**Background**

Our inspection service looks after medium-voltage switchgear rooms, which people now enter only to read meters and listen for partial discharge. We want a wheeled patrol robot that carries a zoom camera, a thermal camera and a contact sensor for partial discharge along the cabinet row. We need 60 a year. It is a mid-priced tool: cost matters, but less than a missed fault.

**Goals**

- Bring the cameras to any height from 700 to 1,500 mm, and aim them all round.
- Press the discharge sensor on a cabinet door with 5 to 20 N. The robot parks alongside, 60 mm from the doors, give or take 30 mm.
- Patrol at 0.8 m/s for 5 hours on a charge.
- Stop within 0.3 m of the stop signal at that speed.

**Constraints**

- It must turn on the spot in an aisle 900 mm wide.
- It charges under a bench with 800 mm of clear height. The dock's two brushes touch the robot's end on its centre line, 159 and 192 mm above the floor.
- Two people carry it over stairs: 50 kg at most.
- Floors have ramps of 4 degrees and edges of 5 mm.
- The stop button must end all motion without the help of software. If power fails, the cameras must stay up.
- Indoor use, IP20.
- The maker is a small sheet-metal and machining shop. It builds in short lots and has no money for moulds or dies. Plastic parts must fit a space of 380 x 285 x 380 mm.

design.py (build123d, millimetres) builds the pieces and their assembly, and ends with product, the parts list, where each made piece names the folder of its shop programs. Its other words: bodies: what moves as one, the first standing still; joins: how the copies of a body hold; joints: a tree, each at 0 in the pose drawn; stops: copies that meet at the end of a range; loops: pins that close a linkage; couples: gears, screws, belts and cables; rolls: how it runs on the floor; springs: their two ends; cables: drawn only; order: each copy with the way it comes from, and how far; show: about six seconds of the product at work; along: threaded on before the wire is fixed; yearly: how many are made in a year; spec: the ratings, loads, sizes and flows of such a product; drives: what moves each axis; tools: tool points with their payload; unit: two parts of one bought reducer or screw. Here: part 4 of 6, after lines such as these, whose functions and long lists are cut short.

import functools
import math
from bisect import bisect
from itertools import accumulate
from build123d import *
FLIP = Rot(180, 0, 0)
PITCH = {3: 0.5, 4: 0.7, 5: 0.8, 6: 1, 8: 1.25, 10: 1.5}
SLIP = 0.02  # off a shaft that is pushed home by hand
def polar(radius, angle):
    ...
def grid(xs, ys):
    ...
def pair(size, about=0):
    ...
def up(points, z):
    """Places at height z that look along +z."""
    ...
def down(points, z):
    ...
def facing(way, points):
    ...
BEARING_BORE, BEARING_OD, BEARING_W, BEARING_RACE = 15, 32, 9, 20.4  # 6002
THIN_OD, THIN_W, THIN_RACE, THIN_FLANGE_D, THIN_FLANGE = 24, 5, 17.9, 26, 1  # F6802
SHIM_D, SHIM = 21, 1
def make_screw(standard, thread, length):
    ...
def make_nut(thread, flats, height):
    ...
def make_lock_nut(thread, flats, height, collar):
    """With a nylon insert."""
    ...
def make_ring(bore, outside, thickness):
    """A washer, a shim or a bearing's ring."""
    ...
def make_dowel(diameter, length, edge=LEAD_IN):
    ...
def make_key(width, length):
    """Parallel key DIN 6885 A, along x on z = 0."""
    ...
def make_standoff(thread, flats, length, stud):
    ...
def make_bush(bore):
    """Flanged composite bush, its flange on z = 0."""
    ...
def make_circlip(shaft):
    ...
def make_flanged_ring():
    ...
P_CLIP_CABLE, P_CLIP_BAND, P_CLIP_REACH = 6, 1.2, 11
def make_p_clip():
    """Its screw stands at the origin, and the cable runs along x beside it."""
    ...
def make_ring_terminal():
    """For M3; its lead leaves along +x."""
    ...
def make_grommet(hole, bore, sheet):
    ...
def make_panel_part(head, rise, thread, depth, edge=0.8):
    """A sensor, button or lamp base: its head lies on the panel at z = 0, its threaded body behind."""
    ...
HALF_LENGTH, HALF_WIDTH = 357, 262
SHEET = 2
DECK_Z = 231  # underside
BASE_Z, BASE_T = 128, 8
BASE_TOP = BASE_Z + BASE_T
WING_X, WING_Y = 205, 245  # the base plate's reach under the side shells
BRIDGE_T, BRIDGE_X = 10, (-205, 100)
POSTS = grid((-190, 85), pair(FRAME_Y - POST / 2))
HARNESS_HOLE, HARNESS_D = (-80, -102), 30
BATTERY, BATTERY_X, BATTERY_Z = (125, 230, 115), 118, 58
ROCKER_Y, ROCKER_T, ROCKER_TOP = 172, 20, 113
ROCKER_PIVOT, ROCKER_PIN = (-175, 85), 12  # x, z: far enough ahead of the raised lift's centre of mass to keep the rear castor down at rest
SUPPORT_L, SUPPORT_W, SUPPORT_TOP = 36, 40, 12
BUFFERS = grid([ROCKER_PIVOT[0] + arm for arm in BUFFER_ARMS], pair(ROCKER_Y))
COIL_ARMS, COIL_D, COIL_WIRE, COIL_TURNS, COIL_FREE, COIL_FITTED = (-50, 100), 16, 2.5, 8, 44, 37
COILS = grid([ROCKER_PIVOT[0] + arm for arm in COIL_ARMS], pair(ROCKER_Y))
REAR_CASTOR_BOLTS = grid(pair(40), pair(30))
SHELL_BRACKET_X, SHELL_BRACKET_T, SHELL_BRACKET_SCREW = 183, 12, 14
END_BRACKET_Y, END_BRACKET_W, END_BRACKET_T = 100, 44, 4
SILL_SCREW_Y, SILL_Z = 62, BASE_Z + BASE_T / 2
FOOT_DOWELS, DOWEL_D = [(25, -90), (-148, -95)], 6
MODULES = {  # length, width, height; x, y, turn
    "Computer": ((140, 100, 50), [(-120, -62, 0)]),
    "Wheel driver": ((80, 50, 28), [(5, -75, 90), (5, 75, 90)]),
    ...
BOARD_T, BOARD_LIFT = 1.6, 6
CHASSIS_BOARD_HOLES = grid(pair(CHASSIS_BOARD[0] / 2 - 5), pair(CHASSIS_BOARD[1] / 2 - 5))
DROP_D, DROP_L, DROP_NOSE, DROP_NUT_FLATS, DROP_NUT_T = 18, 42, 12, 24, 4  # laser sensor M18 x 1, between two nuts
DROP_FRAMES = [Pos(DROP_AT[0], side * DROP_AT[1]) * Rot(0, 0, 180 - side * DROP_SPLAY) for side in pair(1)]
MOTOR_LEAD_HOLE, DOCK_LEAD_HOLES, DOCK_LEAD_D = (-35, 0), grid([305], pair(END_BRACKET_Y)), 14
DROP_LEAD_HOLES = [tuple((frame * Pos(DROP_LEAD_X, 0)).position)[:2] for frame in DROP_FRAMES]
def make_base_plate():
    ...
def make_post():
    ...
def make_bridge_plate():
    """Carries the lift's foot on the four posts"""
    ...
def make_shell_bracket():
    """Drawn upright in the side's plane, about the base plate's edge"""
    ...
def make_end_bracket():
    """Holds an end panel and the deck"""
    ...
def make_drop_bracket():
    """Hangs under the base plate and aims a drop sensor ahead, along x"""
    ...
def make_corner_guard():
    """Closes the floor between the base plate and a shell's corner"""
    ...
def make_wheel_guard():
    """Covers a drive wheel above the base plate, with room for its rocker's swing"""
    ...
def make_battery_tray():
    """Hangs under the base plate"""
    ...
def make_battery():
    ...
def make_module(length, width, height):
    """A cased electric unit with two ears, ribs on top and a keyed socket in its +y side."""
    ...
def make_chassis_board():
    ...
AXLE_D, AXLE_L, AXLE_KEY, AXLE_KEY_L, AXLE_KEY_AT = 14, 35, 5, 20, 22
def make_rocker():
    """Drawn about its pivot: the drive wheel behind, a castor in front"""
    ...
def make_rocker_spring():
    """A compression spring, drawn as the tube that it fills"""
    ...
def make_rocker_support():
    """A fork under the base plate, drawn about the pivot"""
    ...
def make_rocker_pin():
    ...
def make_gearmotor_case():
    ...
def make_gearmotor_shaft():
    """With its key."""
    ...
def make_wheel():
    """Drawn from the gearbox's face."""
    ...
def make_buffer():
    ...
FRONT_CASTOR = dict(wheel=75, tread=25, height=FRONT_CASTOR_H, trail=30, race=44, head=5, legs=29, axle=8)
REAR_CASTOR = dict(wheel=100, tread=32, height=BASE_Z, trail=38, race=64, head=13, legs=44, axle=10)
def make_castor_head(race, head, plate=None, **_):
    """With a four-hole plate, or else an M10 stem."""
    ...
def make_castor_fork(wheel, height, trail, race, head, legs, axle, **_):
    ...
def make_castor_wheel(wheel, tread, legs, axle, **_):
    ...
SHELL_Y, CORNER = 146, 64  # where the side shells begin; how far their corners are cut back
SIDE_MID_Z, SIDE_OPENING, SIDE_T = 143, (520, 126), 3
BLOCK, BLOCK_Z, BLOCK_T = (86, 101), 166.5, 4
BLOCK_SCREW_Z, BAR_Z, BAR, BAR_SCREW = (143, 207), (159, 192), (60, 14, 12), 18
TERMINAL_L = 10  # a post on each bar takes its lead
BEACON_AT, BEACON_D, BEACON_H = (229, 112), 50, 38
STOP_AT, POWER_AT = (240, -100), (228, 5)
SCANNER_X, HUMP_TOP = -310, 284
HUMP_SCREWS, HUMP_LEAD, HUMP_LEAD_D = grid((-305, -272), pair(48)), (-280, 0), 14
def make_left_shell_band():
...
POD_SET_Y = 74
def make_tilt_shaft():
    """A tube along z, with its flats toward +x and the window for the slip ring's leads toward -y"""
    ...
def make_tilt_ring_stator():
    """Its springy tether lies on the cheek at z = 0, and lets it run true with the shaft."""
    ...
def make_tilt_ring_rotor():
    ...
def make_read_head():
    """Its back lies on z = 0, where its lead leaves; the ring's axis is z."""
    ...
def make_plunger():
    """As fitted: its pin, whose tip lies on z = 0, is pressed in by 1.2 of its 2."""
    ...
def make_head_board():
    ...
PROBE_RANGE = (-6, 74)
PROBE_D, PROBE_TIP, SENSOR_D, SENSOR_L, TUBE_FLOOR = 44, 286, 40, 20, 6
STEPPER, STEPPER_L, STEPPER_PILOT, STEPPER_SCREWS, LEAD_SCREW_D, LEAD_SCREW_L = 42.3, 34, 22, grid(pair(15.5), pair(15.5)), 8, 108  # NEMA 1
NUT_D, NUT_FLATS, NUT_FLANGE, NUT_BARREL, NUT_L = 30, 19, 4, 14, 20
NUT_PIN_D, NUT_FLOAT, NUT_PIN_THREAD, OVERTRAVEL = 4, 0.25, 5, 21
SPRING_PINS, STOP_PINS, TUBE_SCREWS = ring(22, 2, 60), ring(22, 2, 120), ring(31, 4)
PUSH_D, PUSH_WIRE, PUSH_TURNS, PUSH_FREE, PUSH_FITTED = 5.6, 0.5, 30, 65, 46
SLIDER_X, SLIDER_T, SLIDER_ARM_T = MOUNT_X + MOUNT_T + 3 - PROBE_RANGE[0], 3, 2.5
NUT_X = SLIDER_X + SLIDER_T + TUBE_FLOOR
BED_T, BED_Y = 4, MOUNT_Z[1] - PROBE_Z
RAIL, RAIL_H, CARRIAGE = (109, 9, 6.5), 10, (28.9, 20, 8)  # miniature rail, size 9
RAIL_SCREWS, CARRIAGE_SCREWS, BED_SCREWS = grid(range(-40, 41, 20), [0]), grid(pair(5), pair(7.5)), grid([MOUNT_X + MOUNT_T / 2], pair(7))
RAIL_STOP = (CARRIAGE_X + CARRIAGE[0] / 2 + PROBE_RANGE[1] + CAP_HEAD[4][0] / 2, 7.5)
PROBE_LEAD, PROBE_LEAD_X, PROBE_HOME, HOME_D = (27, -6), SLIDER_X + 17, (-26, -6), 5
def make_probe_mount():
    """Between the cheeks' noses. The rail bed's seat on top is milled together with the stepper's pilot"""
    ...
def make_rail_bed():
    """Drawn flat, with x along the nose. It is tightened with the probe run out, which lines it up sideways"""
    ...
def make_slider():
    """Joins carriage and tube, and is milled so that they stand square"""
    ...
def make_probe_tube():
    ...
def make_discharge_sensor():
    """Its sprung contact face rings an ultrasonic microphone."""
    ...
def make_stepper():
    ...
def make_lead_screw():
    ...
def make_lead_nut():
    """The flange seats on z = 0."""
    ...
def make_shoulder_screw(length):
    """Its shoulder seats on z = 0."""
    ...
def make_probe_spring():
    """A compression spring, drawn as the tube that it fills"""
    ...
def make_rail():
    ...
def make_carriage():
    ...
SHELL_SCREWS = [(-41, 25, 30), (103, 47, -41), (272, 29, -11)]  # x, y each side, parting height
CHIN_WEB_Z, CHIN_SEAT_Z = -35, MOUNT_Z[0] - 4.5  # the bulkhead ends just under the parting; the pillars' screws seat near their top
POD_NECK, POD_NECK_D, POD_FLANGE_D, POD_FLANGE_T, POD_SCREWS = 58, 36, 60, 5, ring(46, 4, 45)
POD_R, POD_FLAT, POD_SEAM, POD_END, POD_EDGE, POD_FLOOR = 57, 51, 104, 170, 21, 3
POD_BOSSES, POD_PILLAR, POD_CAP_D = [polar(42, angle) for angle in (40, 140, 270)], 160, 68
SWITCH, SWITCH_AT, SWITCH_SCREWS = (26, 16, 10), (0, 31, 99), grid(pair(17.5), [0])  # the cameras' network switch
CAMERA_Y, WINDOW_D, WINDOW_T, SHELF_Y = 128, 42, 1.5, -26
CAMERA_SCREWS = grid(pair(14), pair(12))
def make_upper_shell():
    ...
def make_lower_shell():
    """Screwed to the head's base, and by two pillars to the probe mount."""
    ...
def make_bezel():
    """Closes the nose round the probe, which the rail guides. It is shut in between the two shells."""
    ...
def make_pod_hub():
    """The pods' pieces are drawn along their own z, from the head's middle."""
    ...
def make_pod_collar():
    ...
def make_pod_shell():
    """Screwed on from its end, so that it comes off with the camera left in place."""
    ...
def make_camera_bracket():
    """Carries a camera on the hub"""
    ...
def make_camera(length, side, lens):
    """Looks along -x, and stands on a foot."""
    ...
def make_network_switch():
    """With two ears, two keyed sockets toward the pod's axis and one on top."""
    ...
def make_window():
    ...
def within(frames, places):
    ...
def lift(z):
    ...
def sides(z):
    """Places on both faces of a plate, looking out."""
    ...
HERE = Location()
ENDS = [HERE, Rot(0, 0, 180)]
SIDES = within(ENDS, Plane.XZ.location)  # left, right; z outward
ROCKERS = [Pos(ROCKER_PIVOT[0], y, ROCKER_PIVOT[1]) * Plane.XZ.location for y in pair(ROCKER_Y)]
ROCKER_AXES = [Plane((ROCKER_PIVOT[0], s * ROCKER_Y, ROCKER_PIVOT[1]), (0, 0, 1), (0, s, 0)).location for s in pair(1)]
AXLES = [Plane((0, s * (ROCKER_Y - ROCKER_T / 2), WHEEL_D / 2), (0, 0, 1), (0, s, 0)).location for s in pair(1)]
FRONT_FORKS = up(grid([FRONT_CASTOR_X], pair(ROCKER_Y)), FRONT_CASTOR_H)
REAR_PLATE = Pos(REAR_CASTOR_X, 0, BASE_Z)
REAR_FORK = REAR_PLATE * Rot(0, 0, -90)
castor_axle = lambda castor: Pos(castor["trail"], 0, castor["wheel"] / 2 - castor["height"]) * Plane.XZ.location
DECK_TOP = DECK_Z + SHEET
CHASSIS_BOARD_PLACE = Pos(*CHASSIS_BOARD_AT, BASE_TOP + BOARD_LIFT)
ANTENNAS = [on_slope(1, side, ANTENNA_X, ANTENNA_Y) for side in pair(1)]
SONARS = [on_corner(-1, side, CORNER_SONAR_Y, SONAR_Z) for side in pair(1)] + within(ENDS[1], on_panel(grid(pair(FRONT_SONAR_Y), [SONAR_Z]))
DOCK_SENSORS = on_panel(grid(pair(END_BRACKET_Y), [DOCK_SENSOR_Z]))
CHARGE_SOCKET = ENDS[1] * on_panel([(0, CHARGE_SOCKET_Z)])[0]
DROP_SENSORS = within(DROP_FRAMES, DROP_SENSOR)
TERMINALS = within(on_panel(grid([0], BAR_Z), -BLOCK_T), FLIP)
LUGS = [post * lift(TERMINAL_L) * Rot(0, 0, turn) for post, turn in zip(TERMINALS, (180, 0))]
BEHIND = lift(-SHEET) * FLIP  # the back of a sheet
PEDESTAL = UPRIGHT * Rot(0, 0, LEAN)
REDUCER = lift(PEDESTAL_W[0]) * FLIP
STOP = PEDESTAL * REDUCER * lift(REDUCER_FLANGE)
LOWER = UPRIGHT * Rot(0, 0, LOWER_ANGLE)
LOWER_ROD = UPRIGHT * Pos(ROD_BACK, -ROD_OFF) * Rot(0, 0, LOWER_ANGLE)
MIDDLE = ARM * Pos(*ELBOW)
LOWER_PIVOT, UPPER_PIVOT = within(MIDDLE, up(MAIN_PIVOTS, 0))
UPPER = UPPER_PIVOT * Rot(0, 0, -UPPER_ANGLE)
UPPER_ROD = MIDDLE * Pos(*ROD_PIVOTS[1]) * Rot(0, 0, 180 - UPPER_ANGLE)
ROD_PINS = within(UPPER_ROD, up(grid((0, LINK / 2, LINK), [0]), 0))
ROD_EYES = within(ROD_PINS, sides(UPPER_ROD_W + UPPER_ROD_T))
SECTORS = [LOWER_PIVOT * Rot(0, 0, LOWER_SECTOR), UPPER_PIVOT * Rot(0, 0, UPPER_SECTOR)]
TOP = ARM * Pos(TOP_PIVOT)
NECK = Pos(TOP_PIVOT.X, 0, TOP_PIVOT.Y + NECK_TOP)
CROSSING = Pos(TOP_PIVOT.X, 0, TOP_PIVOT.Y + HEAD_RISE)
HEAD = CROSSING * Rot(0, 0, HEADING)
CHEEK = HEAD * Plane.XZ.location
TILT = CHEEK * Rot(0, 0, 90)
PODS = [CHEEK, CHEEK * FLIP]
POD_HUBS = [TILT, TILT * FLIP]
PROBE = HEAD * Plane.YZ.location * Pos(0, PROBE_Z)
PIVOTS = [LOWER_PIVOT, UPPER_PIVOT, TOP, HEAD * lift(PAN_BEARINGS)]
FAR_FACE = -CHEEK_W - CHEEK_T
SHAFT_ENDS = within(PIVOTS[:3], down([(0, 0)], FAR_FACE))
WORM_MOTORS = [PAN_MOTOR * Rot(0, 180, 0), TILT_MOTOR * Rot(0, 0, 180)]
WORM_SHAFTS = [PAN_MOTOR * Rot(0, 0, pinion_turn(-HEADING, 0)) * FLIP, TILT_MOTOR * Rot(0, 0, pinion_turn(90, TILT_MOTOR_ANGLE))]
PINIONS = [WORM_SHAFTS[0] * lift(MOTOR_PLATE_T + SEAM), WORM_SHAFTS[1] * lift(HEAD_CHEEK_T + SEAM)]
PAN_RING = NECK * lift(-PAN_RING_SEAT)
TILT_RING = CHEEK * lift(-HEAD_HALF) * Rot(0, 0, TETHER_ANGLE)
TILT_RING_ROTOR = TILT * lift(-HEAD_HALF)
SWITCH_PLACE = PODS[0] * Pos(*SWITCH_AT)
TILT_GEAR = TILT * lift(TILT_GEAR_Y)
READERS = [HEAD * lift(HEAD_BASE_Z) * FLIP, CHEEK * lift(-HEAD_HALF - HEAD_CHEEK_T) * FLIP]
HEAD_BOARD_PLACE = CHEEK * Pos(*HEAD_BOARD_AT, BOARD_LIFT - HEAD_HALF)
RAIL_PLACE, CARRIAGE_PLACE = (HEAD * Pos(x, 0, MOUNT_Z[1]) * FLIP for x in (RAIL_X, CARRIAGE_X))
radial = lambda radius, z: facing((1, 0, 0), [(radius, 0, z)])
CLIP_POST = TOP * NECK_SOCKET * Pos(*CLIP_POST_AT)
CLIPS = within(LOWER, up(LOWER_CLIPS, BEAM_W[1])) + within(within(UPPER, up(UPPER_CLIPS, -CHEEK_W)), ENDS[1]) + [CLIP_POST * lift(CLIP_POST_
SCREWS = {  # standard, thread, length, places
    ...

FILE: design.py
    "Cap screw": ("TAPPING", 2.9, 9.5, within(PEDESTAL, up(CAP_SCREWS, CAP_W - 2.5))),
    "Output screw, thread lock": ("ISO4762", 4, 12, within(LOWER, down(OUTPUT_SCREWS, BEAM_W[0]))),
    "Flag screw, thread lock": ("ISO4762", 4, 6, within(LOWER, down([polar(FLAG_R, FLAG_ANGLE)], BEAM_ROOT_W))),
    "Switch plate screw": ("ISO10642", 4, 8, within(PEDESTAL, down(SWITCH_POSTS, SWITCH_PLATE_W))),
    "Stud screw, thread lock": ("ISO10642", 6, 16, [LOWER_ROD * lift(PEDESTAL_W[1]), LOWER_ROD * Pos(LINK, 0, -PLATE_W) * FLIP]),
    "Lower gear screw": ("ISO4762", 5, 30, within(SECTORS[0], up(GEAR_SCREWS, BEAM_W[1]))),
    "Upper gear screw": ("ISO4762", 5, 40, within(SECTORS[1], up(GEAR_SCREWS, JOGGLE_W + CHEEK_T))),
    "Beam spacer screw": ("ISO7380", 6, 30, within(LOWER, up(LOWER_SPACERS, BEAM_W[1]))),
    "Cheek spacer screw": ("ISO7380", 6, 16, within(LOWER, down(LOWER_SPACERS, FAR_FACE))),
    "Shaft screw, thread lock": ("ISO10642", 6, 16, within(SHAFT_ENDS, lift(SHAFT_WASHER_T))),
    "Clip screw": ("ISO7380", 4, 8, within(CLIPS, lift(2 * P_CLIP_BAND))),
    "Near cover screw": ("TAPPING", 3.5, 25, within(LOWER, down(NEAR_COVER_SCREWS, BEAM_W[0]))),
    "Far cover screw": ("ISO7380", 4, 10, within(LOWER, down(FAR_COVER_SCREWS, FAR_FACE - 4))),
    "Elbow cover screw": ("ISO7380", 3, 20, within(MIDDLE, up(CASE_SCREWS + ELBOW_COVER_SCREWS, CASE_W - 3))),
    "Upper spacer screw": ("ISO7380", 5, 12, within(UPPER, up(UPPER_SPACERS, -FAR_FACE) + down(UPPER_SPACERS, FAR_FACE))),
    "Trim screw": ("TAPPING", 2.9, 13, within(UPPER, up(TRIM_SCREWS, -FAR_FACE) + down(TRIM_SCREWS, FAR_FACE))),
    "Rod screw, thread lock": ("ISO7380", 4, 8, within(ROD_EYES, lift(ROD_WASHER[2]))),
    "Column screw, thread lock": ("ISO10642", 5, 16, within(NECK, up(COLUMN_SCREWS, NECK_T - 2.5))),
    "Neck screw": ("ISO4762", 5, 16, within(NECK, down(NECK_SCREWS, 0))),
    "Socket screw": ("ISO7380", 3, 8, within(TOP * NECK_SOCKET, up(SOCKET_SCREWS, SOCKET_FLANGE))),
    "Gear set screw, thread lock": ("ISO4026", 4, 6, within(TILT_GEAR, radial((BEARING_BORE - SLIP) / 2 - FLAT + 6, GEAR_SET_Z))),
    "Pinion set screw, thread lock": ("ISO4026", 3, 5, within(PINIONS, radial(WORM_SHAFT / 2 - FLAT + 5, PINION_SET_Z))),
    "Hub set screw, thread lock": ("ISO4026", 4, 10, within(POD_HUBS, radial((BEARING_BORE - SLIP) / 2 - FLAT + 10, POD_SET_Y))),
    "Pan ring set screw, thread lock": ("ISO4026", 3, 5, within(TOP, down([(0, PAN_RING_SET_Y)], -PAN_RING_D / 2 - 5))),
    "Tilt ring set screw, thread lock": ("ISO4026", 3, 4, within(TILT_RING_ROTOR, radial((BEARING_BORE - SLIP) / 2 - FLAT + 4, TILT_RING_SET_Z))),
    "Tether screw": ("ISO7380", 3, 5, within(TILT_RING, Pos(TETHER_R, 0, TETHER_T))),
    "Pan reader screw": ("ISO7380", 3, 12, within(READERS[0], down(READER_SCREWS, -HEAD_BASE_T))),
    "Tilt reader screw": ("ISO7380", 3, 8, within(READERS[1], down(READER_SCREWS, -HEAD_CHEEK_T))),
    "Guide screw": ("ISO7380", 3, 8, within(HEAD, up(GUIDE_SCREWS, GUIDE_TOP))),
    "Worm motor screw": ("ISO7380", 3, 8, within(WORM_MOTORS[0], up(WORM_SCREWS, MOTOR_PLATE_T)) + within(WORM_MOTORS[1], up(WORM_SCREWS, HEAD_CHEEK_T))),
    "Motor plate screw": ("ISO7380", 4, 8, within(HEAD, up(MOTOR_POSTS, MOTOR_PLATE_Z + MOTOR_PLATE_T))),
    "Head cheek screw": ("ISO7380", 4, 10, [CHEEK * Pos(x, HEAD_BASE_Z + HEAD_BASE_T / 2) * face for face in sides(HEAD_HALF + HEAD_CHEEK_T) for x in HEAD_CHEEK_SCREWS]),
    "Mount screw": ("ISO7380", 3, 8, [CHEEK * Pos(MOUNT_X + MOUNT_T / 2, z) * face for face in sides(HEAD_HALF + HEAD_CHEEK_T) for z in MOUNT_SCREW_Z]
                    + within(HEAD, up(BED_SCREWS, MOUNT_Z[1] + BED_T))),
    "Stepper screw": ("ISO4762", 3, 12, within(PROBE, up(STEPPER_SCREWS, MOUNT_X + MOUNT_T))),
    "Rail screw": ("ISO7380", 3, 8, within(RAIL_PLACE, down(RAIL_SCREWS, -BED_T))),
    "Rail stop screw, thread lock": ("ISO4762", 4, 4, within(HEAD, down([RAIL_STOP], MOUNT_Z[1]))),
    "Carriage screw, thread lock": ("ISO7380", 3, 5, within(CARRIAGE_PLACE, up(CARRIAGE_SCREWS, RAIL_H + SLIDER_ARM_T))),
    "Tube screw": ("ISO7380", 3, 8, within(PROBE, down(TUBE_SCREWS, SLIDER_X))),
    "Belly screw": ("ISO7380", 3, 10, within(HEAD, down(BELLY_SCREWS, HEAD_BASE_Z - 3) + down(CHIN_SCREWS, CHIN_SEAT_Z))),
    "Shell screw": ("TAPPING", 2.9, 9.5, within(HEAD, [place for x, y, z in SHELL_SCREWS for place in down(grid([x], pair(y)), z - 3)])),
    "Pod screw": ("ISO7380", 4, 10, within(PODS, up(POD_SCREWS, TILT_HALF + POD_FLOOR + SHEET))),
    "Camera screw": ("ISO7380", 3, 6, within(PODS, facing((0, -1, 0), [(x, SHELF_Y - SHEET, CAMERA_Y + z) for x, z in CAMERA_SCREWS]))),
    "Switch screw": ("TAPPING", 2.9, 9.5, within(SWITCH_PLACE, up(SWITCH_SCREWS, 2))),
    "Collar screw": ("TAPPING", 2.9, 9.5, within(PODS, up(POD_BOSSES, POD_PILLAR + 2))),
}

AT = {name: screw[3] for name, screw in SCREWS.items()}
AT |= {name: [Pos(x, y, BASE_TOP) * Rot(0, 0, turn) for x, y, turn in places] for name, (_, places) in MODULES.items()}
AT |= {
    "Base plate": [lift(BASE_Z)],
    "Motor lead grommet": up([MOTOR_LEAD_HOLE], BASE_Z),
    "Dock lead grommet": up(DOCK_LEAD_HOLES + DROP_LEAD_HOLES, BASE_Z),

    "Drop bracket": DROP_FRAMES,
    "Corner guard": within(ENDS, [lift(BASE_TOP), lift(BASE_TOP + SHEET) * FLIP]),
    "Wheel guard": ENDS,
    "Post": up(POSTS, BASE_TOP),
    "Bridge plate": [lift(DECK_Z - BRIDGE_T)],
    "Shell bracket": within(SIDES, up(grid(pair(SHELL_BRACKET_X), [SILL_Z]), WING_Y)),
    "End bracket": within(ENDS, up(grid([0], pair(END_BRACKET_Y)), 0)),
    "Battery tray": [HERE],
    "Battery": [Pos(BATTERY_X, 0, BATTERY_Z)],
    "Chassis board": [CHASSIS_BOARD_PLACE],
    "Board standoff": within(CHASSIS_BOARD_PLACE, up(CHASSIS_BOARD_HOLES, -BOARD_LIFT)) + within(HEAD_BOARD_PLACE, up(HEAD_BOARD_HOLES, -BOARD_LIFT)),
    "Rocker support": ROCKERS,
    "Rocker": ROCKERS,
    "Rocker bush": within(ROCKERS, sides(ROCKER_T / 2)),
    "Rocker pin": within(ROCKER_AXES, lift(SUPPORT_W / 2)),
    "Rocker circlip": within(ROCKER_AXES, FLIP * lift(SUPPORT_W / 2 + 0.15)),
    "Rocker buffer": down(BUFFERS, BASE_Z),
    "Rocker spring": up(COILS, BASE_Z - COIL_FITTED),
    "Wheel gearmotor": AXLES,
    "Wheel gearmotor shaft": AXLES,
    "Drive wheel": AXLES,
    "Wheel washer": within(AXLES, lift(AXLE_L + 0.5)),
    "Front castor head": FRONT_FORKS,
    "Front castor fork": FRONT_FORKS,
    "Front castor wheel": within(FRONT_FORKS, castor_axle(FRONT_CASTOR)),
    "Rear castor plate": [REAR_PLATE],
    "Rear castor fork": [REAR_FORK],
    "Rear castor wheel": [REAR_FORK * castor_axle(REAR_CASTOR)],
    "Castor washer": within(REAR_PLATE, up(REAR_CASTOR_BOLTS, BASE_T)),
    "Castor nut": within(REAR_PLATE, up(REAR_CASTOR_BOLTS, BASE_T + 1.6)),
    "Left shell band": [HERE],
    "Right shell band": [HERE],
    "Shell frame": within(SIDES, lift(HALF_WIDTH - SHEET)),
    "Shell wall": within(SIDES, lift(SHELL_Y)),
    "Side panel": within(SIDES, lift(HALF_WIDTH - SHEET - SIDE_T)),
    "Rear panel": ENDS[:1],
    "Front panel": ENDS[1:],
    "Deck": [lift(DECK_Z)],
    "Deck grommet": up([HUMP_LEAD], DECK_Z),
    "Hatch": [lift(DECK_TOP)],
    "Contact block": on_panel([(0, 0)]),
    "Charging bar": on_panel(grid([0], BAR_Z), -BLOCK_T),
    "Terminal post": TERMINALS,
    "Ring terminal": LUGS,
    "Block washer": on_panel(grid([0], BLOCK_SCREW_Z), -BLOCK_T),
    "Block nut": within(on_panel(grid([0], BLOCK_SCREW_Z)), BEHIND),
    "Optical sensor": DOCK_SENSORS,
    "Sensor nut": within(DOCK_SENSORS, BEHIND),
    "Drop sensor": within(DROP_SENSORS, lift(DROP_NOSE)),
    "Drop sensor nut": DROP_SENSORS + within(DROP_SENSORS, BEHIND),
    "Sonar": SONARS,
    "Power button": up([POWER_AT], DECK_TOP),
    "Beacon base": up([BEACON_AT], DECK_TOP),
    "Beacon dome": up([BEACON_AT], DECK_TOP),
    "Panel nut": within(SONARS + up([POWER_AT, BEACON_AT], DECK_TOP), BEHIND),
    "Emergency stop body": up([STOP_AT], DECK_TOP),
    "Emergency stop button": up([STOP_AT], DECK_TOP),
    "Stop nut": down([STOP_AT], DECK_Z),
    "Charge gauge": [GAUGE_PLACE],
    "Charge socket": [CHARGE_SOCKET],
    "Socket nut": [CHARGE_SOCKET * BEHIND],
    "Antenna base": ANTENNAS,
    "Antenna whip": ANTENNAS,
    "Antenna nut": within(ANTENNAS, BEHIND),
    "Scanner hump": [HERE],
    "Laser scanner": [Pos(SCANNER_X, 0, HUMP_TOP)],
    "Foot": [lift(DECK_Z)],
    "Foot dowel": up(FOOT_DOWELS, DECK_Z - BRIDGE_T) + down(PEDESTAL_DOWELS, FOOT_TOP + 10),
    "Foot liner": up([HARNESS_HOLE], FOOT_TOP - FOOT_LINER),
    "Foot cover": [HERE],
    "Pedestal plate": [PEDESTAL],
    "Pedestal liner": within(PEDESTAL, up([SENSOR_LEAD_HOLE], PEDESTAL_W[0])),
    "Pedestal cover": [PEDESTAL],
    "Shroud": [PEDESTAL],
    "Harness duct": [PEDESTAL],
    "Harness sleeve": within(PEDESTAL, down([(DUCT_X, 0)], PEDESTAL_W[1] + EXIT_L)),
    "Drum cap": [PEDESTAL],
    "Reducer housing": [PEDESTAL * REDUCER],
    "Reducer output": [LOWER * REDUCER],
    "Reducer input": [PEDESTAL * REDUCER],
    "Motor housing": [PEDESTAL],
    "Lift stator": [PEDESTAL * lift(STACK_W)],
    "Lift rotor": [PEDESTAL * lift(STACK_W)],
    "Rotor hub": [PEDESTAL],
    "Brake key": [PEDESTAL * Plane((BRAKE_BORE / 2 - 1.2, 0, BRAKE_KEY_W), (0, 0, 1), (1, 0, 0)).location],
    "Encoder magnet": [PEDESTAL * lift(ROTOR_END - MAGNET[1])],
    "End cover": [PEDESTAL],
    "Brake body": [PEDESTAL * lift(BRAKE_W)],
    "Brake disc": [PEDESTAL * lift(BRAKE_W)],
    "Motor encoder": [PEDESTAL * lift(BRAKE_W + BRAKE_L)],
    "Release lever": within(PEDESTAL, facing((-1, 0, 0), [(-RELEASE_YOKE, 0, RELEASE_W)])),
    "Switch plate": [PEDESTAL * lift(SWITCH_PLATE_W)],
    "Switch post": within(PEDESTAL, down(SWITCH_POSTS, PEDESTAL_W[0])),
    "Limit switch": within(PEDESTAL, up(LIMIT_SWITCHES, BEAM_ROOT_W - 5)),
    "Limit switch nut": within(PEDESTAL, up(LIMIT_SWITCHES, SWITCH_PLATE_W + SWITCH_PLATE_T) + down(LIMIT_SWITCHES, SWITCH_PLATE_W)),
    "Stop ring": [STOP],
    "Stop buffer": [STOP * Rot(0, 0, lug + side * STOP_HALF) * Pos(sum(STOP_RADII) / 2, 0, STOP_T - STOP_PAD[1] / 2) * Rot(-90 * side, 0, 0) for lug in STOP_LUGS for side in pair(1)],
    "Long stud": [LOWER_ROD * REDUCER],
    "Short stud": [LOWER_ROD * Pos(LINK, 0, PLATE_W)],
    "Rod circlip": within(LOWER_ROD, down([(0, 0)], LOWER_ROD_W[0] - STUD_PLAY - 0.05) + up([(LINK, 0)], LOWER_ROD_W[1] + STUD_PLAY + 0.05)),
    "Lower beam": [LOWER],
    "Lower cheek": [LOWER * lift(FAR_FACE)],
    "Lower spacer": within(LOWER, up(LOWER_SPACERS, -CHEEK_W)),
    "Near cover": [LOWER * lift(BEAM_W[1]) * Rot(0, 0, -COVER_TURN)],
    "Far cover": [LOWER * lift(FAR_FACE)],
    "Sensing edge": [LOWER * lift(BEAM_ROOT_W)],
    "Lower rod": [LOWER_ROD * lift(LOWER_ROD_W[0])],
    "Rod bush": within(LOWER_ROD, up([(0, 0)], LOWER_ROD_W[1]) + down([(LINK, 0)], LOWER_ROD_W[0])) + within([UPPER_ROD, UPPER_ROD * Pos(LINK, 0)], sides(PLATE_W)),
    "Cable clip": CLIPS,
    "Middle plate": [MIDDLE],
    "Sector gear": SECTORS,
    "Lower gear dowel": within(SECTORS[0], up(GEAR_DOWEL, BEAM_W[1] - 30)),
    "Upper gear dowel": within(SECTORS[1], up(GEAR_DOWEL, JOGGLE_W + CHEEK_T - 40)),
    "Bearing outer ring": within(PIVOTS, sides(PLATE_W - BEARING_W)),
    "Bearing inner ring": within(PIVOTS, sides(PLATE_W - BEARING_W)),
    "Bearing sleeve": within(PIVOTS, lift(BEARING_W - PLATE_W)),
    "Shim": within(PIVOTS[:3], sides(PLATE_W)),
    "Lower shaft": [LOWER_PIVOT * FLIP],
    "Upper shaft": [UPPER_PIVOT * FLIP],
    "Top shaft": [TOP * FLIP],
    "Shaft washer": SHAFT_ENDS,
    "Gear case": [MIDDLE],
    "Elbow cover": [MIDDLE],
    "Hub spacer": SECTORS[1:],
    "Upper near cheek": [UPPER],
    "Upper far cheek": [UPPER * lift(FAR_FACE)],
    "Upper spacer": within(UPPER, up(UPPER_SPACERS, -CHEEK_W)),
    "Upper trim": [UPPER * Rot(0, 0, -COVER_TURN)],
    "Upper rod": within(UPPER_ROD, sides(UPPER_ROD_W)),
    "Rod pin": ROD_PINS,
    "Rod washer": ROD_EYES,
    "Top plate": [TOP],
    "Neck flange": [NECK],
    "Neck socket": [TOP * NECK_SOCKET],
    "Harness plug": [TOP * NECK_SOCKET],
    "Clip post": [CLIP_POST],
    "Pan shaft": [CROSSING],
    "Pan slip ring stator": [PAN_RING],
    "Pan slip ring rotor": [PAN_RING * Rot(0, 0, HEADING)],
    "Lead guide": [HEAD],
    "Head base": [HEAD],
    "Head cheek": [CHEEK * lift(HEAD_HALF), CHEEK * lift(-HEAD_HALF - HEAD_CHEEK_T)],
    "Motor plate": [HEAD * lift(MOTOR_PLATE_Z)],
    "Motor post": within(HEAD, up(MOTOR_POSTS, HEAD_BASE_Z + HEAD_BASE_T)),
    "Worm motor": WORM_MOTORS,
    "Worm motor shaft": WORM_SHAFTS,
    "Pinion": PINIONS,
    "Tilt gear": [TILT_GEAR],
    "Pan gear": [CROSSING * lift(PAN_BEARINGS + PLATE_W)],
    "Clutch lining": [CROSSING * lift(LINING_Z)],
    "Clutch plate": [CROSSING * lift(CLUTCH_PLATE_Z)],
    "Disc spring": [CROSSING * lift(SPRING_Z)],
    "Pan nut": [CROSSING * lift(PAN_NUT_Z)],
    "Pan encoder ring": [CROSSING * lift(PAN_FOOT + PAN_FLANGE_T)],
    "Tilt encoder ring": [TILT * FLIP * lift(TILT_GEAR_Y + TILT_COLLAR)],
    "Encoder read head": READERS,
    "Drag plunger": [HEAD * Pos(*PAN_DRAG, PAN_FOOT + PAN_FLANGE_T) * FLIP, CHEEK * Pos(*TILT_DRAG, TILT_GEAR_Y + GEAR_BOSS)],
    "Home sensor": [PROBE * Pos(*PROBE_HOME, SLIDER_X + PROBE_RANGE[0] - 1)],
    "Home sensor nut": [PROBE * Pos(*PROBE_HOME, MOUNT_X) * FLIP],
    "Tilt bearing outer ring": within(CHEEK, sides(HEAD_HALF + HEAD_CHEEK_T)),
    "Tilt bearing inner ring": within(CHEEK, sides(TILT_GEAR_Y - THIN_W)),
    "Tilt shaft": [TILT],
    "Tilt slip ring stator": [TILT_RING],
    "Tilt slip ring rotor": [TILT_RING_ROTOR],
    "Tilt liner": within(PODS, lift(TILT_HALF + 7 - TILT_LINER)),
    "Head board": [HEAD_BOARD_PLACE],
    "Probe mount": [PROBE * lift(MOUNT_X)],
    "Probe stepper": [PROBE * lift(MOUNT_X)],
    "Lead screw": [PROBE * lift(MOUNT_X)],
    "Lead nut": [PROBE * lift(NUT_X)],
    "Long shoulder screw": within(PROBE, up(SPRING_PINS, NUT_X)),
    "Short shoulder screw": within(PROBE, up(STOP_PINS, NUT_X)),
    "Probe spring": within(PROBE, up(SPRING_PINS, NUT_X + NUT_FLANGE)),
    "Rail bed": [HEAD * lift(MOUNT_Z[1])],
    "Probe rail": [RAIL_PLACE],
    "Probe carriage": [CARRIAGE_PLACE],
    "Slider": [PROBE],
    "Probe tube": [PROBE],
    "Lead bush": within(PROBE, facing((1, 0, 0), [(PROBE_D / 2 + 2 - LEAD_BUSH_L, 0, PROBE_LEAD_X)]) + up([PROBE_LEAD], MOUNT_X)) + within(READERS, down([READER_LEAD], 0)),
    "Discharge sensor": [PROBE * lift(PROBE_TIP)],
    "Upper shell": [HEAD],
    "Lower shell": [HEAD],
    "Bezel": [HEAD],
    "Pod hub": POD_HUBS,
    "Pod collar": PODS,
    "Pod shell": PODS,
    "Camera bracket": PODS,
    "Zoom camera": [PODS[0] * lift(CAMERA_Y)],
    "Thermal camera": [PODS[1] * lift(CAMERA_Y)],
    "Network switch": [SWITCH_PLACE],
    "Camera window": within(PODS[0], facing((-1, 0, 0), [(-POD_FLAT, 0, CAMERA_Y)])),
}


def placed(piece, name):
    return [place * piece for place in AT[name]]


def screws(name):
    return placed(make_screw(*SCREWS[name][:3]), name)


def modules(name):
    return placed(make_module(*MODULES[name][0]), name)


if __name__ == "__main__":
    assembly = Compound(children=[
        *placed(make_base_plate(), "Base plate"),  # Base plate
        *placed(make_grommet(HARNESS_D, 24, BASE_T), "Motor lead grommet"),  # Motor lead grommet
        *placed(make_grommet(DOCK_LEAD_D, 8, BASE_T), "Dock lead grommet"),  # Dock lead grommet
        *placed(make_post(), "Post"),  # Post
        *placed(make_bridge_plate(), "Bridge plate"),  # Bridge plate
        *placed(make_shell_bracket(), "Shell bracket"),  # Shell bracket
        *placed(make_end_bracket(), "End bracket"),  # End bracket
        *placed(make_drop_bracket(), "Drop bracket"),  # Drop bracket
        *placed(make_corner_guard(), "Corner guard"),  # Corner guard
        *placed(make_wheel_guard(), "Wheel guard"),  # Wheel guard
        *placed(make_battery_tray(), "Battery tray"),  # Battery tray
        *placed(make_battery(), "Battery"),  # Battery
        *placed(make_chassis_board(), "Chassis board"),  # Chassis board
        *placed(make_standoff(3, 5.5, BOARD_LIFT, 6), "Board standoff"),  # Board standoff
        *placed(make_rocker_support(), "Rocker support"),  # Rocker support
        *placed(make_rocker(), "Rocker"),  # Rocker
        *placed(make_bush(ROCKER_PIN), "Rocker bush"),  # Rocker bush
        *placed(make_rocker_pin(), "Rocker pin"),  # Rocker pin
        *placed(make_circlip(ROCKER_PIN), "Rocker circlip"),  # Rocker circlip
        *placed(make_buffer(), "Rocker buffer"),  # Rocker buffer
        *placed(make_rocker_spring(), "Rocker spring"),  # Rocker spring
        *placed(make_gearmotor_case(), "Wheel gearmotor"),  # Wheel gearmotor
        *placed(make_gearmotor_shaft(), "Wheel gearmotor shaft"),  # Wheel gearmotor shaft
        *placed(make_wheel(), "Drive wheel"),  # Drive wheel
        *placed(make_ring(5.3, 20, 1.2), "Wheel washer"),  # Wheel washer
        *placed(make_castor_head(**FRONT_CASTOR), "Front castor head"),  # Front castor head
        *placed(make_castor_fork(**FRONT_CASTOR), "Front castor fork"),  # Front castor fork
        *placed(make_castor_wheel(**FRONT_CASTOR), "Front castor wheel"),  # Front castor wheel
        *placed(make_castor_head(plate=(100, 85), **REAR_CASTOR), "Rear castor plate"),  # Rear castor plate
        *placed(make_castor_fork(**REAR_CASTOR), "Rear castor fork"),  # Rear castor fork
        *placed(make_castor_wheel(**REAR_CASTOR), "Rear castor wheel"),  # Rear castor wheel
        *placed(make_ring(8.4, 16, 1.6), "Castor washer"),  # Castor washer
        *placed(make_lock_nut(8, 13, 6.8, 2.4), "Castor nut"),  # Castor nut
        *placed(make_left_shell_band(), "Left shell band"),  # Left shell band
        *placed(make_right_shell_band(), "Right shell band"),  # Right shell band
        *placed(make_shell_frame(), "Shell frame"),  # Shell frame
        *placed(make_shell_wall(), "Shell wall"),  # Shell wall
        *placed(make_side_panel(), "Side panel"),  # Side panel
        *placed(make_rear_panel(), "Rear panel"),  # Rear panel
        *placed(make_front_panel(), "Front panel"),  # Front panel
        *placed(make_deck(), "Deck"),  # Deck
        *placed(make_grommet(HUMP_LEAD_D, 8, SHEET), "Deck grommet"),  # Deck grommet
        *placed(make_hatch(), "Hatch"),  # Hatch
        *placed(make_contact_block(), "Contact block"),  # Contact block
        *placed(make_charging_bar(), "Charging bar"),  # Charging bar
        *placed(make_standoff(3, 5.5, TERMINAL_L, 6), "Terminal post"),  # Terminal post
        *placed(make_ring_terminal(), "Ring terminal"),  # Ring terminal
        *placed(make_ring(6.4, 12, 1.6), "Block washer"),  # Block washer
        *placed(make_lock_nut(6, 10, 5.2, 1.8), "Block nut"),  # Block nut
        *placed(make_panel_part(14, 2, 12, 30), "Optical sensor"),  # Optical sensor
        *placed(make_nut(12, 15, 2.5), "Sensor nut"),  # Sensor nut
        *placed(make_barrel_sensor(DROP_D, DROP_L), "Drop sensor"),  # Drop sensor
        *placed(make_nut(DROP_D, DROP_NUT_FLATS, DROP_NUT_T), "Drop sensor nut"),  # Drop sensor nut
        *placed(make_panel_part(26, 2, 22, 16), "Sonar"),  # Sonar
        *placed(make_panel_part(32, 2, 22, 28), "Power button"),  # Power button
        *placed(make_panel_part(BEACON_D, BEACON_BASE, 22, 14), "Beacon base"),  # Beacon base
        *placed(make_beacon_dome(), "Beacon dome"),  # Beacon dome
        *placed(make_nut(22, 26, 2.5), "Panel nut"),  # Panel nut
        *placed(make_stop_body(), "Emergency stop body"),  # Emergency stop body
        *placed(make_stop_head(), "Emergency stop button"),  # Emergency stop button
        *placed(make_nut(16, 19, 2.5), "Stop nut"),  # Stop nut
        *placed(make_gauge(), "Charge gauge"),  # Charge gauge
        *placed(make_panel_part(19, 6, 16, 12), "Charge socket"),  # Charge socket
        *placed(make_nut(16, 19, 2.5), "Socket nut"),  # Socket nut
        *placed(make_panel_part(20, ANTENNA_BASE, 6, 9, 2), "Antenna base"),  # Antenna base
        *placed(make_antenna_whip(), "Antenna whip"),  # Antenna whip
        *placed(make_nut(6, 8, 2), "Antenna nut"),  # Antenna nut
        *placed(make_scanner_hump(), "Scanner hump"),  # Scanner hump
        *placed(make_scanner(), "Laser scanner"),  # Laser scanner
        *placed(make_foot(), "Foot"),  # Foot
        *placed(make_dowel(DOWEL_D, 20), "Foot dowel"),  # Foot dowel
        *placed(make_ring(HARNESS_D - 3, HARNESS_D - 0.3, FOOT_LINER), "Foot liner"),  # Foot liner
        *placed(make_foot_cover(), "Foot cover"),  # Foot cover
        *placed(make_pedestal_plate(), "Pedestal plate"),  # Pedestal plate
        *placed(make_ring(SENSOR_LEAD_D - 3, SENSOR_LEAD_D - 0.3, PEDESTAL_T), "Pedestal liner"),  # Pedestal liner
        *placed(make_pedestal_cover(), "Pedestal cover"),  # Pedestal cover
        *placed(make_shroud(), "Shroud"),  # Shroud
        *placed(make_harness_duct(), "Harness duct"),  # Harness duct
        *placed(make_ring(P_CLIP_CABLE, EXIT_D, EXIT_L), "Harness sleeve"),  # Harness sleeve
        *placed(make_drum_cap(), "Drum cap"),  # Drum cap
        *placed(make_reducer_housing(), "Reducer housing"),  # Reducer housing
        *placed(make_reducer_output(), "Reducer output"),  # Reducer output
        *placed(make_reducer_input(), "Reducer input"),  # Reducer input
        *placed(make_motor_housing(), "Motor housing"),  # Motor housing
        *placed(make_stator(), "Lift stator"),  # Lift stator
        *placed(make_rotor(), "Lift rotor"),  # Lift rotor
        *placed(make_rotor_hub(), "Rotor hub"),  # Rotor hub
        *placed(make_key(BRAKE_KEY, BRAKE_KEY_L), "Brake key"),  # Brake key
        *placed(make_dowel(*MAGNET, 0.2), "Encoder magnet"),  # Encoder magnet
        *placed(make_end_cover(), "End cover"),  # End cover
        *placed(make_brake_body(), "Brake body"),  # Brake body
        *placed(make_brake_disc(), "Brake disc"),  # Brake disc
        *placed(make_release_lever(), "Release lever"),  # Release lever
        *placed(make_motor_encoder(), "Motor encoder"),  # Motor encoder
        *placed(make_switch_plate(), "Switch plate"),  # Switch plate
        *placed(make_standoff(4, 7, SWITCH_POST_L, 8), "Switch post"),  # Switch post
        *placed(make_barrel_sensor(LIMIT_D, 30), "Limit switch"),  # Limit switch
        *placed(make_nut(LIMIT_D, 13, 4), "Limit switch nut"),  # Limit switch nut
        *placed(make_stop_ring(), "Stop ring"),  # Stop ring
        *placed(make_stop_buffer(), "Stop buffer"),  # Stop buffer
        *placed(make_long_stud(), "Long stud"),  # Long stud
        *placed(make_short_stud(), "Short stud"),  # Short stud
        *placed(make_circlip(ROD_PIN), "Rod circlip"),  # Rod circlip
        *placed(make_lower_beam(), "Lower beam"),  # Lower beam
        *placed(make_lower_cheek(), "Lower cheek"),  # Lower cheek
        *placed(make_lower_spacer(), "Lower spacer"),  # Lower spacer
        *placed(make_near_cover(), "Near cover"),  # Near cover
        *placed(make_far_cover(), "Far cover"),  # Far cover
        *placed(make_sensing_edge(), "Sensing edge"),  # Sensing edge
        *placed(make_lower_rod(), "Lower rod"),  # Lower rod
        *placed(make_bush(ROD_PIN), "Rod bush"),  # Rod bush
        *placed(make_p_clip(), "Cable clip"),  # Cable clip
        *placed(make_middle_plate(), "Middle plate"),  # Middle plate
        *placed(make_sector_gear(), "Sector gear"),  # Sector gear
        *placed(make_dowel(GEAR_DOWEL_D, 30), "Lower gear dowel"),  # Lower gear dowel
        *placed(make_dowel(GEAR_DOWEL_D, 40), "Upper gear dowel"),  # Upper gear dowel
        *placed(make_ring(BEARING_RACE + 1, BEARING_OD, BEARING_W), "Bearing outer ring"),  # Bearing outer ring
        *placed(make_ring(BEARING_BORE, BEARING_RACE, BEARING_W), "Bearing inner ring"),  # Bearing inner ring
        *placed(make_bearing_sleeve(), "Bearing sleeve"),  # Bearing sleeve
        *placed(make_ring(BEARING_BORE, SHIM_D, SHIM), "Shim"),  # Shim
        *placed(make_lower_shaft(), "Lower shaft"),  # Lower shaft
        *placed(make_upper_shaft(), "Upper shaft"),  # Upper shaft
        *placed(make_top_shaft(), "Top shaft"),  # Top shaft
        *placed(make_shaft_washer(), "Shaft washer"),  # Shaft washer
        *placed(make_gear_case(), "Gear case"),  # Gear case
        *placed(make_elbow_cover(), "Elbow cover"),  # Elbow cover
        *placed(make_hub_spacer(), "Hub spacer"),  # Hub spacer
        *placed(make_upper_near_cheek(), "Upper near cheek"),  # Upper near cheek
        *placed(make_upper_far_cheek(), "Upper far cheek"),  # Upper far cheek
        *placed(make_upper_spacer(), "Upper spacer"),  # Upper spacer
        *placed(make_upper_trim(), "Upper trim"),  # Upper trim
        *placed(make_upper_rod(), "Upper rod"),  # Upper rod
        *placed(make_rod_pin(), "Rod pin"),  # Rod pin
        *placed(make_ring(*ROD_WASHER), "Rod washer"),  # Rod washer
        *placed(make_top_plate(), "Top plate"),  # Top plate
        *placed(make_neck_flange(), "Neck flange"),  # Neck flange
        *placed(make_neck_socket(), "Neck socket"),  # Neck socket
        *placed(make_harness_plug(), "Harness plug"),  # Harness plug
        *placed(make_standoff(4, 7, CLIP_POST_L, 8), "Clip post"),  # Clip post
        *placed(make_pan_shaft(), "Pan shaft"),  # Pan shaft
        *placed(make_pan_ring_stator(), "Pan slip ring stator"),  # Pan slip ring stator

        *placed(make_pan_ring_rotor(), "Pan slip ring rotor"),  # Pan slip ring rotor
        *placed(make_lead_guide(), "Lead guide"),  # Lead guide
        *placed(make_head_base(), "Head base"),  # Head base
        *placed(make_head_cheek(), "Head cheek"),  # Head cheek
        *placed(make_motor_plate(), "Motor plate"),  # Motor plate
        *placed(make_standoff(4, 7, MOTOR_POST_L, 8), "Motor post"),  # Motor post
        *placed(make_worm_motor(), "Worm motor"),  # Worm motor
        *placed(make_worm_shaft(), "Worm motor shaft"),  # Worm motor shaft
        *placed(make_pinion(), "Pinion"),  # Pinion
        *placed(make_tilt_gear(), "Tilt gear"),  # Tilt gear
        *placed(make_pan_gear(), "Pan gear"),  # Pan gear
        *placed(make_ring(BEARING_BORE + 0.3, LINING_D, LINING_T), "Clutch lining"),  # Clutch lining
        *placed(make_clutch_plate(), "Clutch plate"),  # Clutch plate
        *placed(make_disc_spring(), "Disc spring"),  # Disc spring
        *placed(make_pan_nut(), "Pan nut"),  # Pan nut
        *placed(make_ring(PAN_COLLAR_D + 0.05, CODE_RING_D, CODE_RING_T), "Pan encoder ring"),  # Pan encoder ring
        *placed(make_ring(BEARING_BORE + 0.05, CODE_RING_D, CODE_RING_T), "Tilt encoder ring"),  # Tilt encoder ring
        *placed(make_read_head(), "Encoder read head"),  # Encoder read head
        *placed(make_plunger(), "Drag plunger"),  # Drag plunger
        *placed(make_barrel_sensor(HOME_D, 25), "Home sensor"),  # Home sensor
        *placed(make_nut(HOME_D, 7, 2.5), "Home sensor nut"),  # Home sensor nut
        *placed(make_flanged_ring(), "Tilt bearing outer ring"),  # Tilt bearing outer ring
        *placed(make_ring(BEARING_BORE, THIN_RACE, THIN_W), "Tilt bearing inner ring"),  # Tilt bearing inner ring
        *placed(make_tilt_shaft(), "Tilt shaft"),  # Tilt shaft
        *placed(make_tilt_ring_stator(), "Tilt slip ring stator"),  # Tilt slip ring stator
        *placed(make_tilt_ring_rotor(), "Tilt slip ring rotor"),  # Tilt slip ring rotor
        *placed(make_ring(*LINER, TILT_LINER), "Tilt liner"),  # Tilt liner
        *placed(make_head_board(), "Head board"),  # Head board
        *placed(make_probe_mount(), "Probe mount"),  # Probe mount
        *placed(make_stepper(), "Probe stepper"),  # Probe stepper
        *placed(make_lead_screw(), "Lead screw"),  # Lead screw
        *placed(make_lead_nut(), "Lead nut"),  # Lead nut
        *placed(make_shoulder_screw(NUT_FLANGE + PUSH_FITTED), "Long shoulder screw"),  # Long shoulder screw
        *placed(make_shoulder_screw(NUT_FLANGE + OVERTRAVEL), "Short shoulder screw"),  # Short shoulder screw
        *placed(make_probe_spring(), "Probe spring"),  # Probe spring
        *placed(make_rail_bed(), "Rail bed"),  # Rail bed
        *placed(make_rail(), "Probe rail"),  # Probe rail
        *placed(make_carriage(), "Probe carriage"),  # Probe carriage
        *placed(make_slider(), "Slider"),  # Slider
        *placed(make_probe_tube(), "Probe tube"),  # Probe tube
        *placed(make_ring(4, LEAD_HOLE - 0.1, LEAD_BUSH_L), "Lead bush"),  # Lead bush
        *placed(make_discharge_sensor(), "Discharge sensor"),  # Discharge sensor
        *placed(make_upper_shell(), "Upper shell"),  # Upper shell
        *placed(make_lower_shell(), "Lower shell"),  # Lower shell
        *placed(make_bezel(), "Bezel"),  # Bezel
        *placed(make_pod_hub(), "Pod hub"),  # Pod hub
        *placed(make_pod_collar(), "Pod collar"),  # Pod collar
        *placed(make_pod_shell(), "Pod shell"),  # Pod shell
        *placed(make_camera_bracket(), "Camera bracket"),  # Camera bracket
        *placed(make_camera(64, 42, 40), "Zoom camera"),  # Zoom camera
        *placed(make_camera(42, 36, 35), "Thermal camera"),  # Thermal camera
        *placed(make_network_switch(), "Network switch"),  # Network switch
        *placed(make_window(), "Camera window"),  # Camera window
        *modules("Computer"),  # Computer
        *modules("Wheel driver"),  # Wheel driver
        *modules("Lift driver"),  # Lift driver
        *modules("Router"),  # Router
        *modules("Converter"),  # Converter
        *modules("Contactor"),  # Contactor
        *modules("Fuse holder"),  # Fuse holder
        *modules("Safety relay"),  # Safety relay
        *modules("Charge module"),  # Charge module
        *modules("Gas sensor"),  # Gas sensor
        *modules("Climate sensor"),  # Climate sensor
        *screws("Post screw"),  # Post screw
        *screws("Castor bolt"),  # Castor bolt
        *screws("Shell bracket screw"),  # Shell bracket screw
        *screws("End bracket screw"),  # End bracket screw
        *screws("Drop bracket screw"),  # Drop bracket screw
        *screws("Corner guard screw"),  # Corner guard screw
        *screws("Wheel guard screw"),  # Wheel guard screw
        *screws("Module screw, nylon patch"),  # Module screw, nylon patch
        *screws("Board screw"),  # Board screw
        *screws("Support screw"),  # Support screw
        *screws("Spring seat screw"),  # Spring seat screw
        *screws("Gearbox screw"),  # Gearbox screw
        *screws("Wheel screw, thread lock"),  # Wheel screw, thread lock
        *screws("Battery screw, thread lock"),  # Battery screw, thread lock
        *screws("Tray screw, thread lock"),  # Tray screw, thread lock
        *screws("Bar screw"),  # Bar screw
        *screws("Terminal screw"),  # Terminal screw
        *screws("Block screw"),  # Block screw
        *screws("Panel screw"),  # Panel screw
        *screws("Scanner screw"),  # Scanner screw
        *screws("Hump screw"),  # Hump screw
        *screws("Deck screw"),  # Deck screw
        *screws("Hatch screw"),  # Hatch screw
        *screws("Side frame screw"),  # Side frame screw
        *screws("Side panel screw"),  # Side panel screw
        *screws("Pedestal bolt"),  # Pedestal bolt
        *screws("Foot bolt"),  # Foot bolt
        *screws("Foot cover screw"),  # Foot cover screw
        *screws("Reducer screw"),  # Reducer screw
        *screws("Stop lug screw"),  # Stop lug screw
        *screws("Rotor screw, thread lock"),  # Rotor screw, thread lock
        *screws("Housing screw"),  # Housing screw
        *screws("End cover screw"),  # End cover screw
        *screws("Brake screw"),  # Brake screw
        *screws("Shroud screw"),  # Shroud screw
        *screws("Cap screw"),  # Cap screw
        *screws("Output screw, thread lock"),  # Output screw, thread lock
        *screws("Flag screw, thread lock"),  # Flag screw, thread lock
        *screws("Switch plate screw"),  # Switch plate screw
        *screws("Stud screw, thread lock"),  # Stud screw, thread lock
        *screws("Lower gear screw"),  # Lower gear screw
        *screws("Upper gear screw"),  # Upper gear screw
        *screws("Beam spacer screw"),  # Beam spacer screw
        *screws("Cheek spacer screw"),  # Cheek spacer screw
        *screws("Shaft screw, thread lock"),  # Shaft screw, thread lock
        *screws("Clip screw"),  # Clip screw
        *screws("Near cover screw"),  # Near cover screw
        *screws("Far cover screw"),  # Far cover screw
        *screws("Elbow cover screw"),  # Elbow cover screw
        *screws("Upper spacer screw"),  # Upper spacer screw
        *screws("Trim screw"),  # Trim screw
        *screws("Rod screw, thread lock"),  # Rod screw, thread lock
        *screws("Column screw, thread lock"),  # Column screw, thread lock
        *screws("Neck screw"),  # Neck screw
        *screws("Socket screw"),  # Socket screw
        *screws("Gear set screw, thread lock"),  # Gear set screw, thread lock
        *screws("Pinion set screw, thread lock"),  # Pinion set screw, thread lock
        *screws("Hub set screw, thread lock"),  # Hub set screw, thread lock
        *screws("Pan ring set screw, thread lock"),  # Pan ring set screw, thread lock
        *screws("Tilt ring set screw, thread lock"),  # Tilt ring set screw, thread lock
        *screws("Tether screw"),  # Tether screw
        *screws("Pan reader screw"),  # Pan reader screw
        *screws("Tilt reader screw"),  # Tilt reader screw
        *screws("Guide screw"),  # Guide screw
        *screws("Worm motor screw"),  # Worm motor screw
        *screws("Motor plate screw"),  # Motor plate screw
        *screws("Head cheek screw"),  # Head cheek screw
        *screws("Mount screw"),  # Mount screw
        *screws("Stepper screw"),  # Stepper screw
        *screws("Rail screw"),  # Rail screw
        *screws("Rail stop screw, thread lock"),  # Rail stop screw, thread lock
        *screws("Carriage screw, thread lock"),  # Carriage screw, thread lock
        *screws("Tube screw"),  # Tube screw
        *screws("Belly screw"),  # Belly screw
        *screws("Shell screw"),  # Shell screw
        *screws("Pod screw"),  # Pod screw
        *screws("Camera screw"),  # Camera screw
        *screws("Switch screw"),  # Switch screw
        *screws("Collar screw"),  # Collar screw
    ])


# ---------------------------------------------------------------- The product

def copies(*names):
    """All copies of each piece named; (piece, 1, 2) picks some."""
    return [f"{name}-{k}" for name, *numbers in (n if isinstance(n, tuple) else (n,) for n in names) for k in numbers or range(1, len(AT[name]) + 1)]


def point(frame, *local):
    return [round(v, 3) for v in (frame * Pos(*local)).position]


def way(frame, *local):
    return [round(v, 6) for v in (frame * Pos(*(local or (0, 0, 1)))).position - frame.position]


def made(name, material, finish, **more):
    return {name: {"folder": name.lower().replace(" ", "_"), "material": material, "finish": finish, **more}}


def bought(name, sold_as, material, finish, grams, **more):
    return {name: {"bought": sold_as, "material": material, "finish": finish, "grams": grams, **more}}


def threads(male, diameter, pitch, places, depth):
    """Threads that run from each place along its -z."""
    return [{"male": male, "d": diameter, "pitch": pitch, "from": point(place, 0, 0, 0), "to": point(place, 0, 0, -depth)} for place in places]


def holes(diameter, places, depth):
    return threads(False, diameter, PITCH[diameter], places, depth)


def stem(diameter, pitch, length):
    return threads(True, diameter, pitch, [HERE], length)


def fine_nut(name, sold_as, diameter, pitch, height, grams):
    return bought(name, sold_as, "brass", "nickel", grams, threads=threads(False, diameter, pitch, [lift(height)], height))


def standoff(name, thread, flats, length, stud, grams, metal="brass"):
    return bought(name, f"{metal} spacer M{thread} x {length}, hexagon {flats}, with stud {stud}", metal, metal, grams,
                  threads=stem(thread, PITCH[thread], stud) + holes(thread, [lift(length)], min(1.6 * thread, length - 1)))


AL, AL_SHEET, AL_HARD, STAINLESS, NYLON = "aluminium 6061-T6", "aluminium 5052-H32", "aluminium 7075-T6", "stainless steel 303", "PA12"
BLACK, GREY, YELLOW, ANODISED, BARE = "#17181a paint", "#303236 paint", "#f5c400 paint", "#141416 anodised aluminium", "aluminium"
HARD_ANODISED = "grey anodised aluminium"
REDUCER_NAME = "strain wave reducer, hollow unit 25, 160 to 1, 67 N m, bore 29"
MOTOR_NAME = "frameless brushless motor 24 V, stator 85 x 13 with Hall sensors, rotor bore 51, 1.4 N m"
BRAKE_NAME = "spring-applied brake 1 N m, 24 V, bore 8, 56 x 29, with hand release yoke"
GEARMOTOR_NAME = "brushless gear motor 24 V 100 W with encoder, planetary gearbox size 60, 20 to 1, 5.7 N m, keyed shaft 14, with spring-applied brake 0.2 N m and hand release"
FRONT_CASTOR_NAME = "swivel castor, stem 75 x 25, M10 x 12, 60 kg"
REAR_CASTOR_NAME = "plate swivel castor, grey polyurethane wheel 100 x 32, holes 80 x 60, 128 high, 150 kg"
WORM_NAME = "worm gear motor 24 V 10 rpm, 1 N m, 46 x 32, shaft 6 mm, with Hall encoder and suppression capacitors"
STEPPER_NAME = f"NEMA 17 stepper motor, 34 long, with lead screw Tr8 x 8 (pitch 2, 4 starts), {LEAD_SCREW_L} long"
RAIL_NAME = "profile rail and carriage miniature 9, standard, 109 long, tapped from below, 1.86 kN"
STOP_NAME = "one-piece emergency stop button M16, mushroom head 25, twist release, 2 NC contacts 24 V 3 A"
BEACON_NAME = "LED signal dome 50 mm, amber, 24 V 1.5 W, M22x1"
ANTENNA_NAME = "whip antenna 2.4 GHz, 260 long, bulkhead mount"
PAN_RING_NAME = "capsule slip ring 12.5 x 20, 12 ways of 2 A, for CAN and 100 Mbit Ethernet, with sleeved leads"
TILT_RING_NAME = "through-bore slip ring 15 x 33 x 25, 6 ways of 2 A, for 100 Mbit Ethernet"
THIN_NAME = "flanged ball bearing F6802-2RS, 15 x 24 x 5"

PIECES = {
    **made("Base plate", AL, BARE), **made("Post", AL, BARE), **made("Bridge plate", AL, BARE), **made("Shell bracket", AL, BARE),
    **made("End bracket", AL_SHEET, BARE), **made("Drop bracket", AL_SHEET, BARE), **made("Corner guard", AL_SHEET, BARE), **made("Wheel guard", NYLON, "white plastic"), **made("Battery tray", AL_SHEET, BARE), **made("Chassis board", "FR4", "green"),
    **made("Rocker support", AL, ANODISED), **made("Rocker", AL, ANODISED), **made("Rocker pin", STAINLESS, "stainless steel"), **made("Rocker spring", "spring steel", "blackened steel"),
    **made("Left shell band", AL_SHEET, BLACK), **made("Right shell band", AL_SHEET, BLACK), **made("Shell frame", AL_SHEET, BLACK), **made("Shell wall", AL_SHEET, BLACK),
    **made("Side panel", AL_SHEET, GREY), **made("Rear panel", AL_SHEET, BLACK), **made("Front panel", AL_SHEET, BLACK), **made("Deck", AL_SHEET, BLACK),
    **made("Hatch", AL_SHEET, BLACK), **made("Contact block", "acetal (POM)", "black plastic"), **made("Charging bar", "brass C360", "nickel"),
    **made("Scanner hump", NYLON, BLACK), **made("Foot", AL, BARE), **made("Foot cover", NYLON, BLACK), **made("Pedestal plate", AL, ANODISED),
    **made("Pedestal cover", NYLON, BLACK), **made("Shroud", NYLON, YELLOW), **made("Harness duct", NYLON, BLACK), **made("Drum cap", NYLON, BLACK), **made("Motor housing", AL, BARE),
    **made("Rotor hub", AL_HARD, BARE), **made("End cover", "steel C45", "blackened steel"),
    **made("Switch plate", AL, ANODISED), **made("Stop ring", AL_HARD, ANODISED), **made("Long stud", "steel C45", "blackened steel"), **made("Short stud", "steel C45", "blackened steel"),
    **made("Lower beam", AL, ANODISED), **made("Lower cheek", AL, ANODISED), **made("Lower spacer", AL, ANODISED), **made("Near cover", NYLON, YELLOW),
    **made("Far cover", NYLON, YELLOW), **made("Lower rod", AL, ANODISED), **made("Middle plate", AL, ANODISED), **made("Sector gear", "alloy steel 42CrMo4", "blackened steel"),
    **made("Bearing sleeve", STAINLESS, "stainless steel"), **made("Lower shaft", "steel C45", "blackened steel"), **made("Upper shaft", "steel C45", "blackened steel"),
    **made("Top shaft", "steel C45", "blackened steel"), **made("Shaft washer", "steel C45", "blackened steel"),
    **made("Gear case", NYLON, BLACK), **made("Elbow cover", NYLON, YELLOW),
    **made("Hub spacer", AL, ANODISED), **made("Upper near cheek", AL_SHEET, ANODISED), **made("Upper far cheek", AL_SHEET, ANODISED), **made("Upper spacer", AL, ANODISED),
    **made("Upper trim", NYLON, YELLOW), **made("Upper rod", AL, ANODISED), **made("Rod pin", STAINLESS, "stainless steel"), **made("Top plate", AL, ANODISED),
    **made("Neck flange", AL, ANODISED), **made("Pan shaft", AL_HARD, ANODISED, threads=threads(True, BEARING_BORE, 1, [lift(PAN_TOP)], PAN_THREAD)),
    **made("Head base", AL, BARE), **made("Head cheek", AL, BARE), **made("Motor plate", AL, BARE), **made("Lead guide", NYLON, "white plastic"),
    **made("Pinion", "brass C360", "brass"), **made("Tilt gear", AL_HARD, HARD_ANODISED), **made("Pan gear", AL_HARD, HARD_ANODISED), **made("Clutch plate", AL, BARE),
    **made("Tilt shaft", AL_HARD, ANODISED), **made("Head board", "FR4", "green"),
    **made("Probe mount", AL, BARE), **made("Rail bed", AL, BARE), **made("Slider", AL, BARE), **made("Probe tube", AL, ANODISED), **made("Probe spring", "spring steel", "blackened steel"),
    **made("Upper shell", NYLON, YELLOW), **made("Lower shell", NYLON, BLACK), **made("Bezel", NYLON, "#77787c paint"), **made("Pod hub", AL, ANODISED),
    **made("Pod collar", NYLON, BLACK), **made("Pod shell", NYLON, YELLOW), **made("Camera bracket", AL_SHEET, BARE),
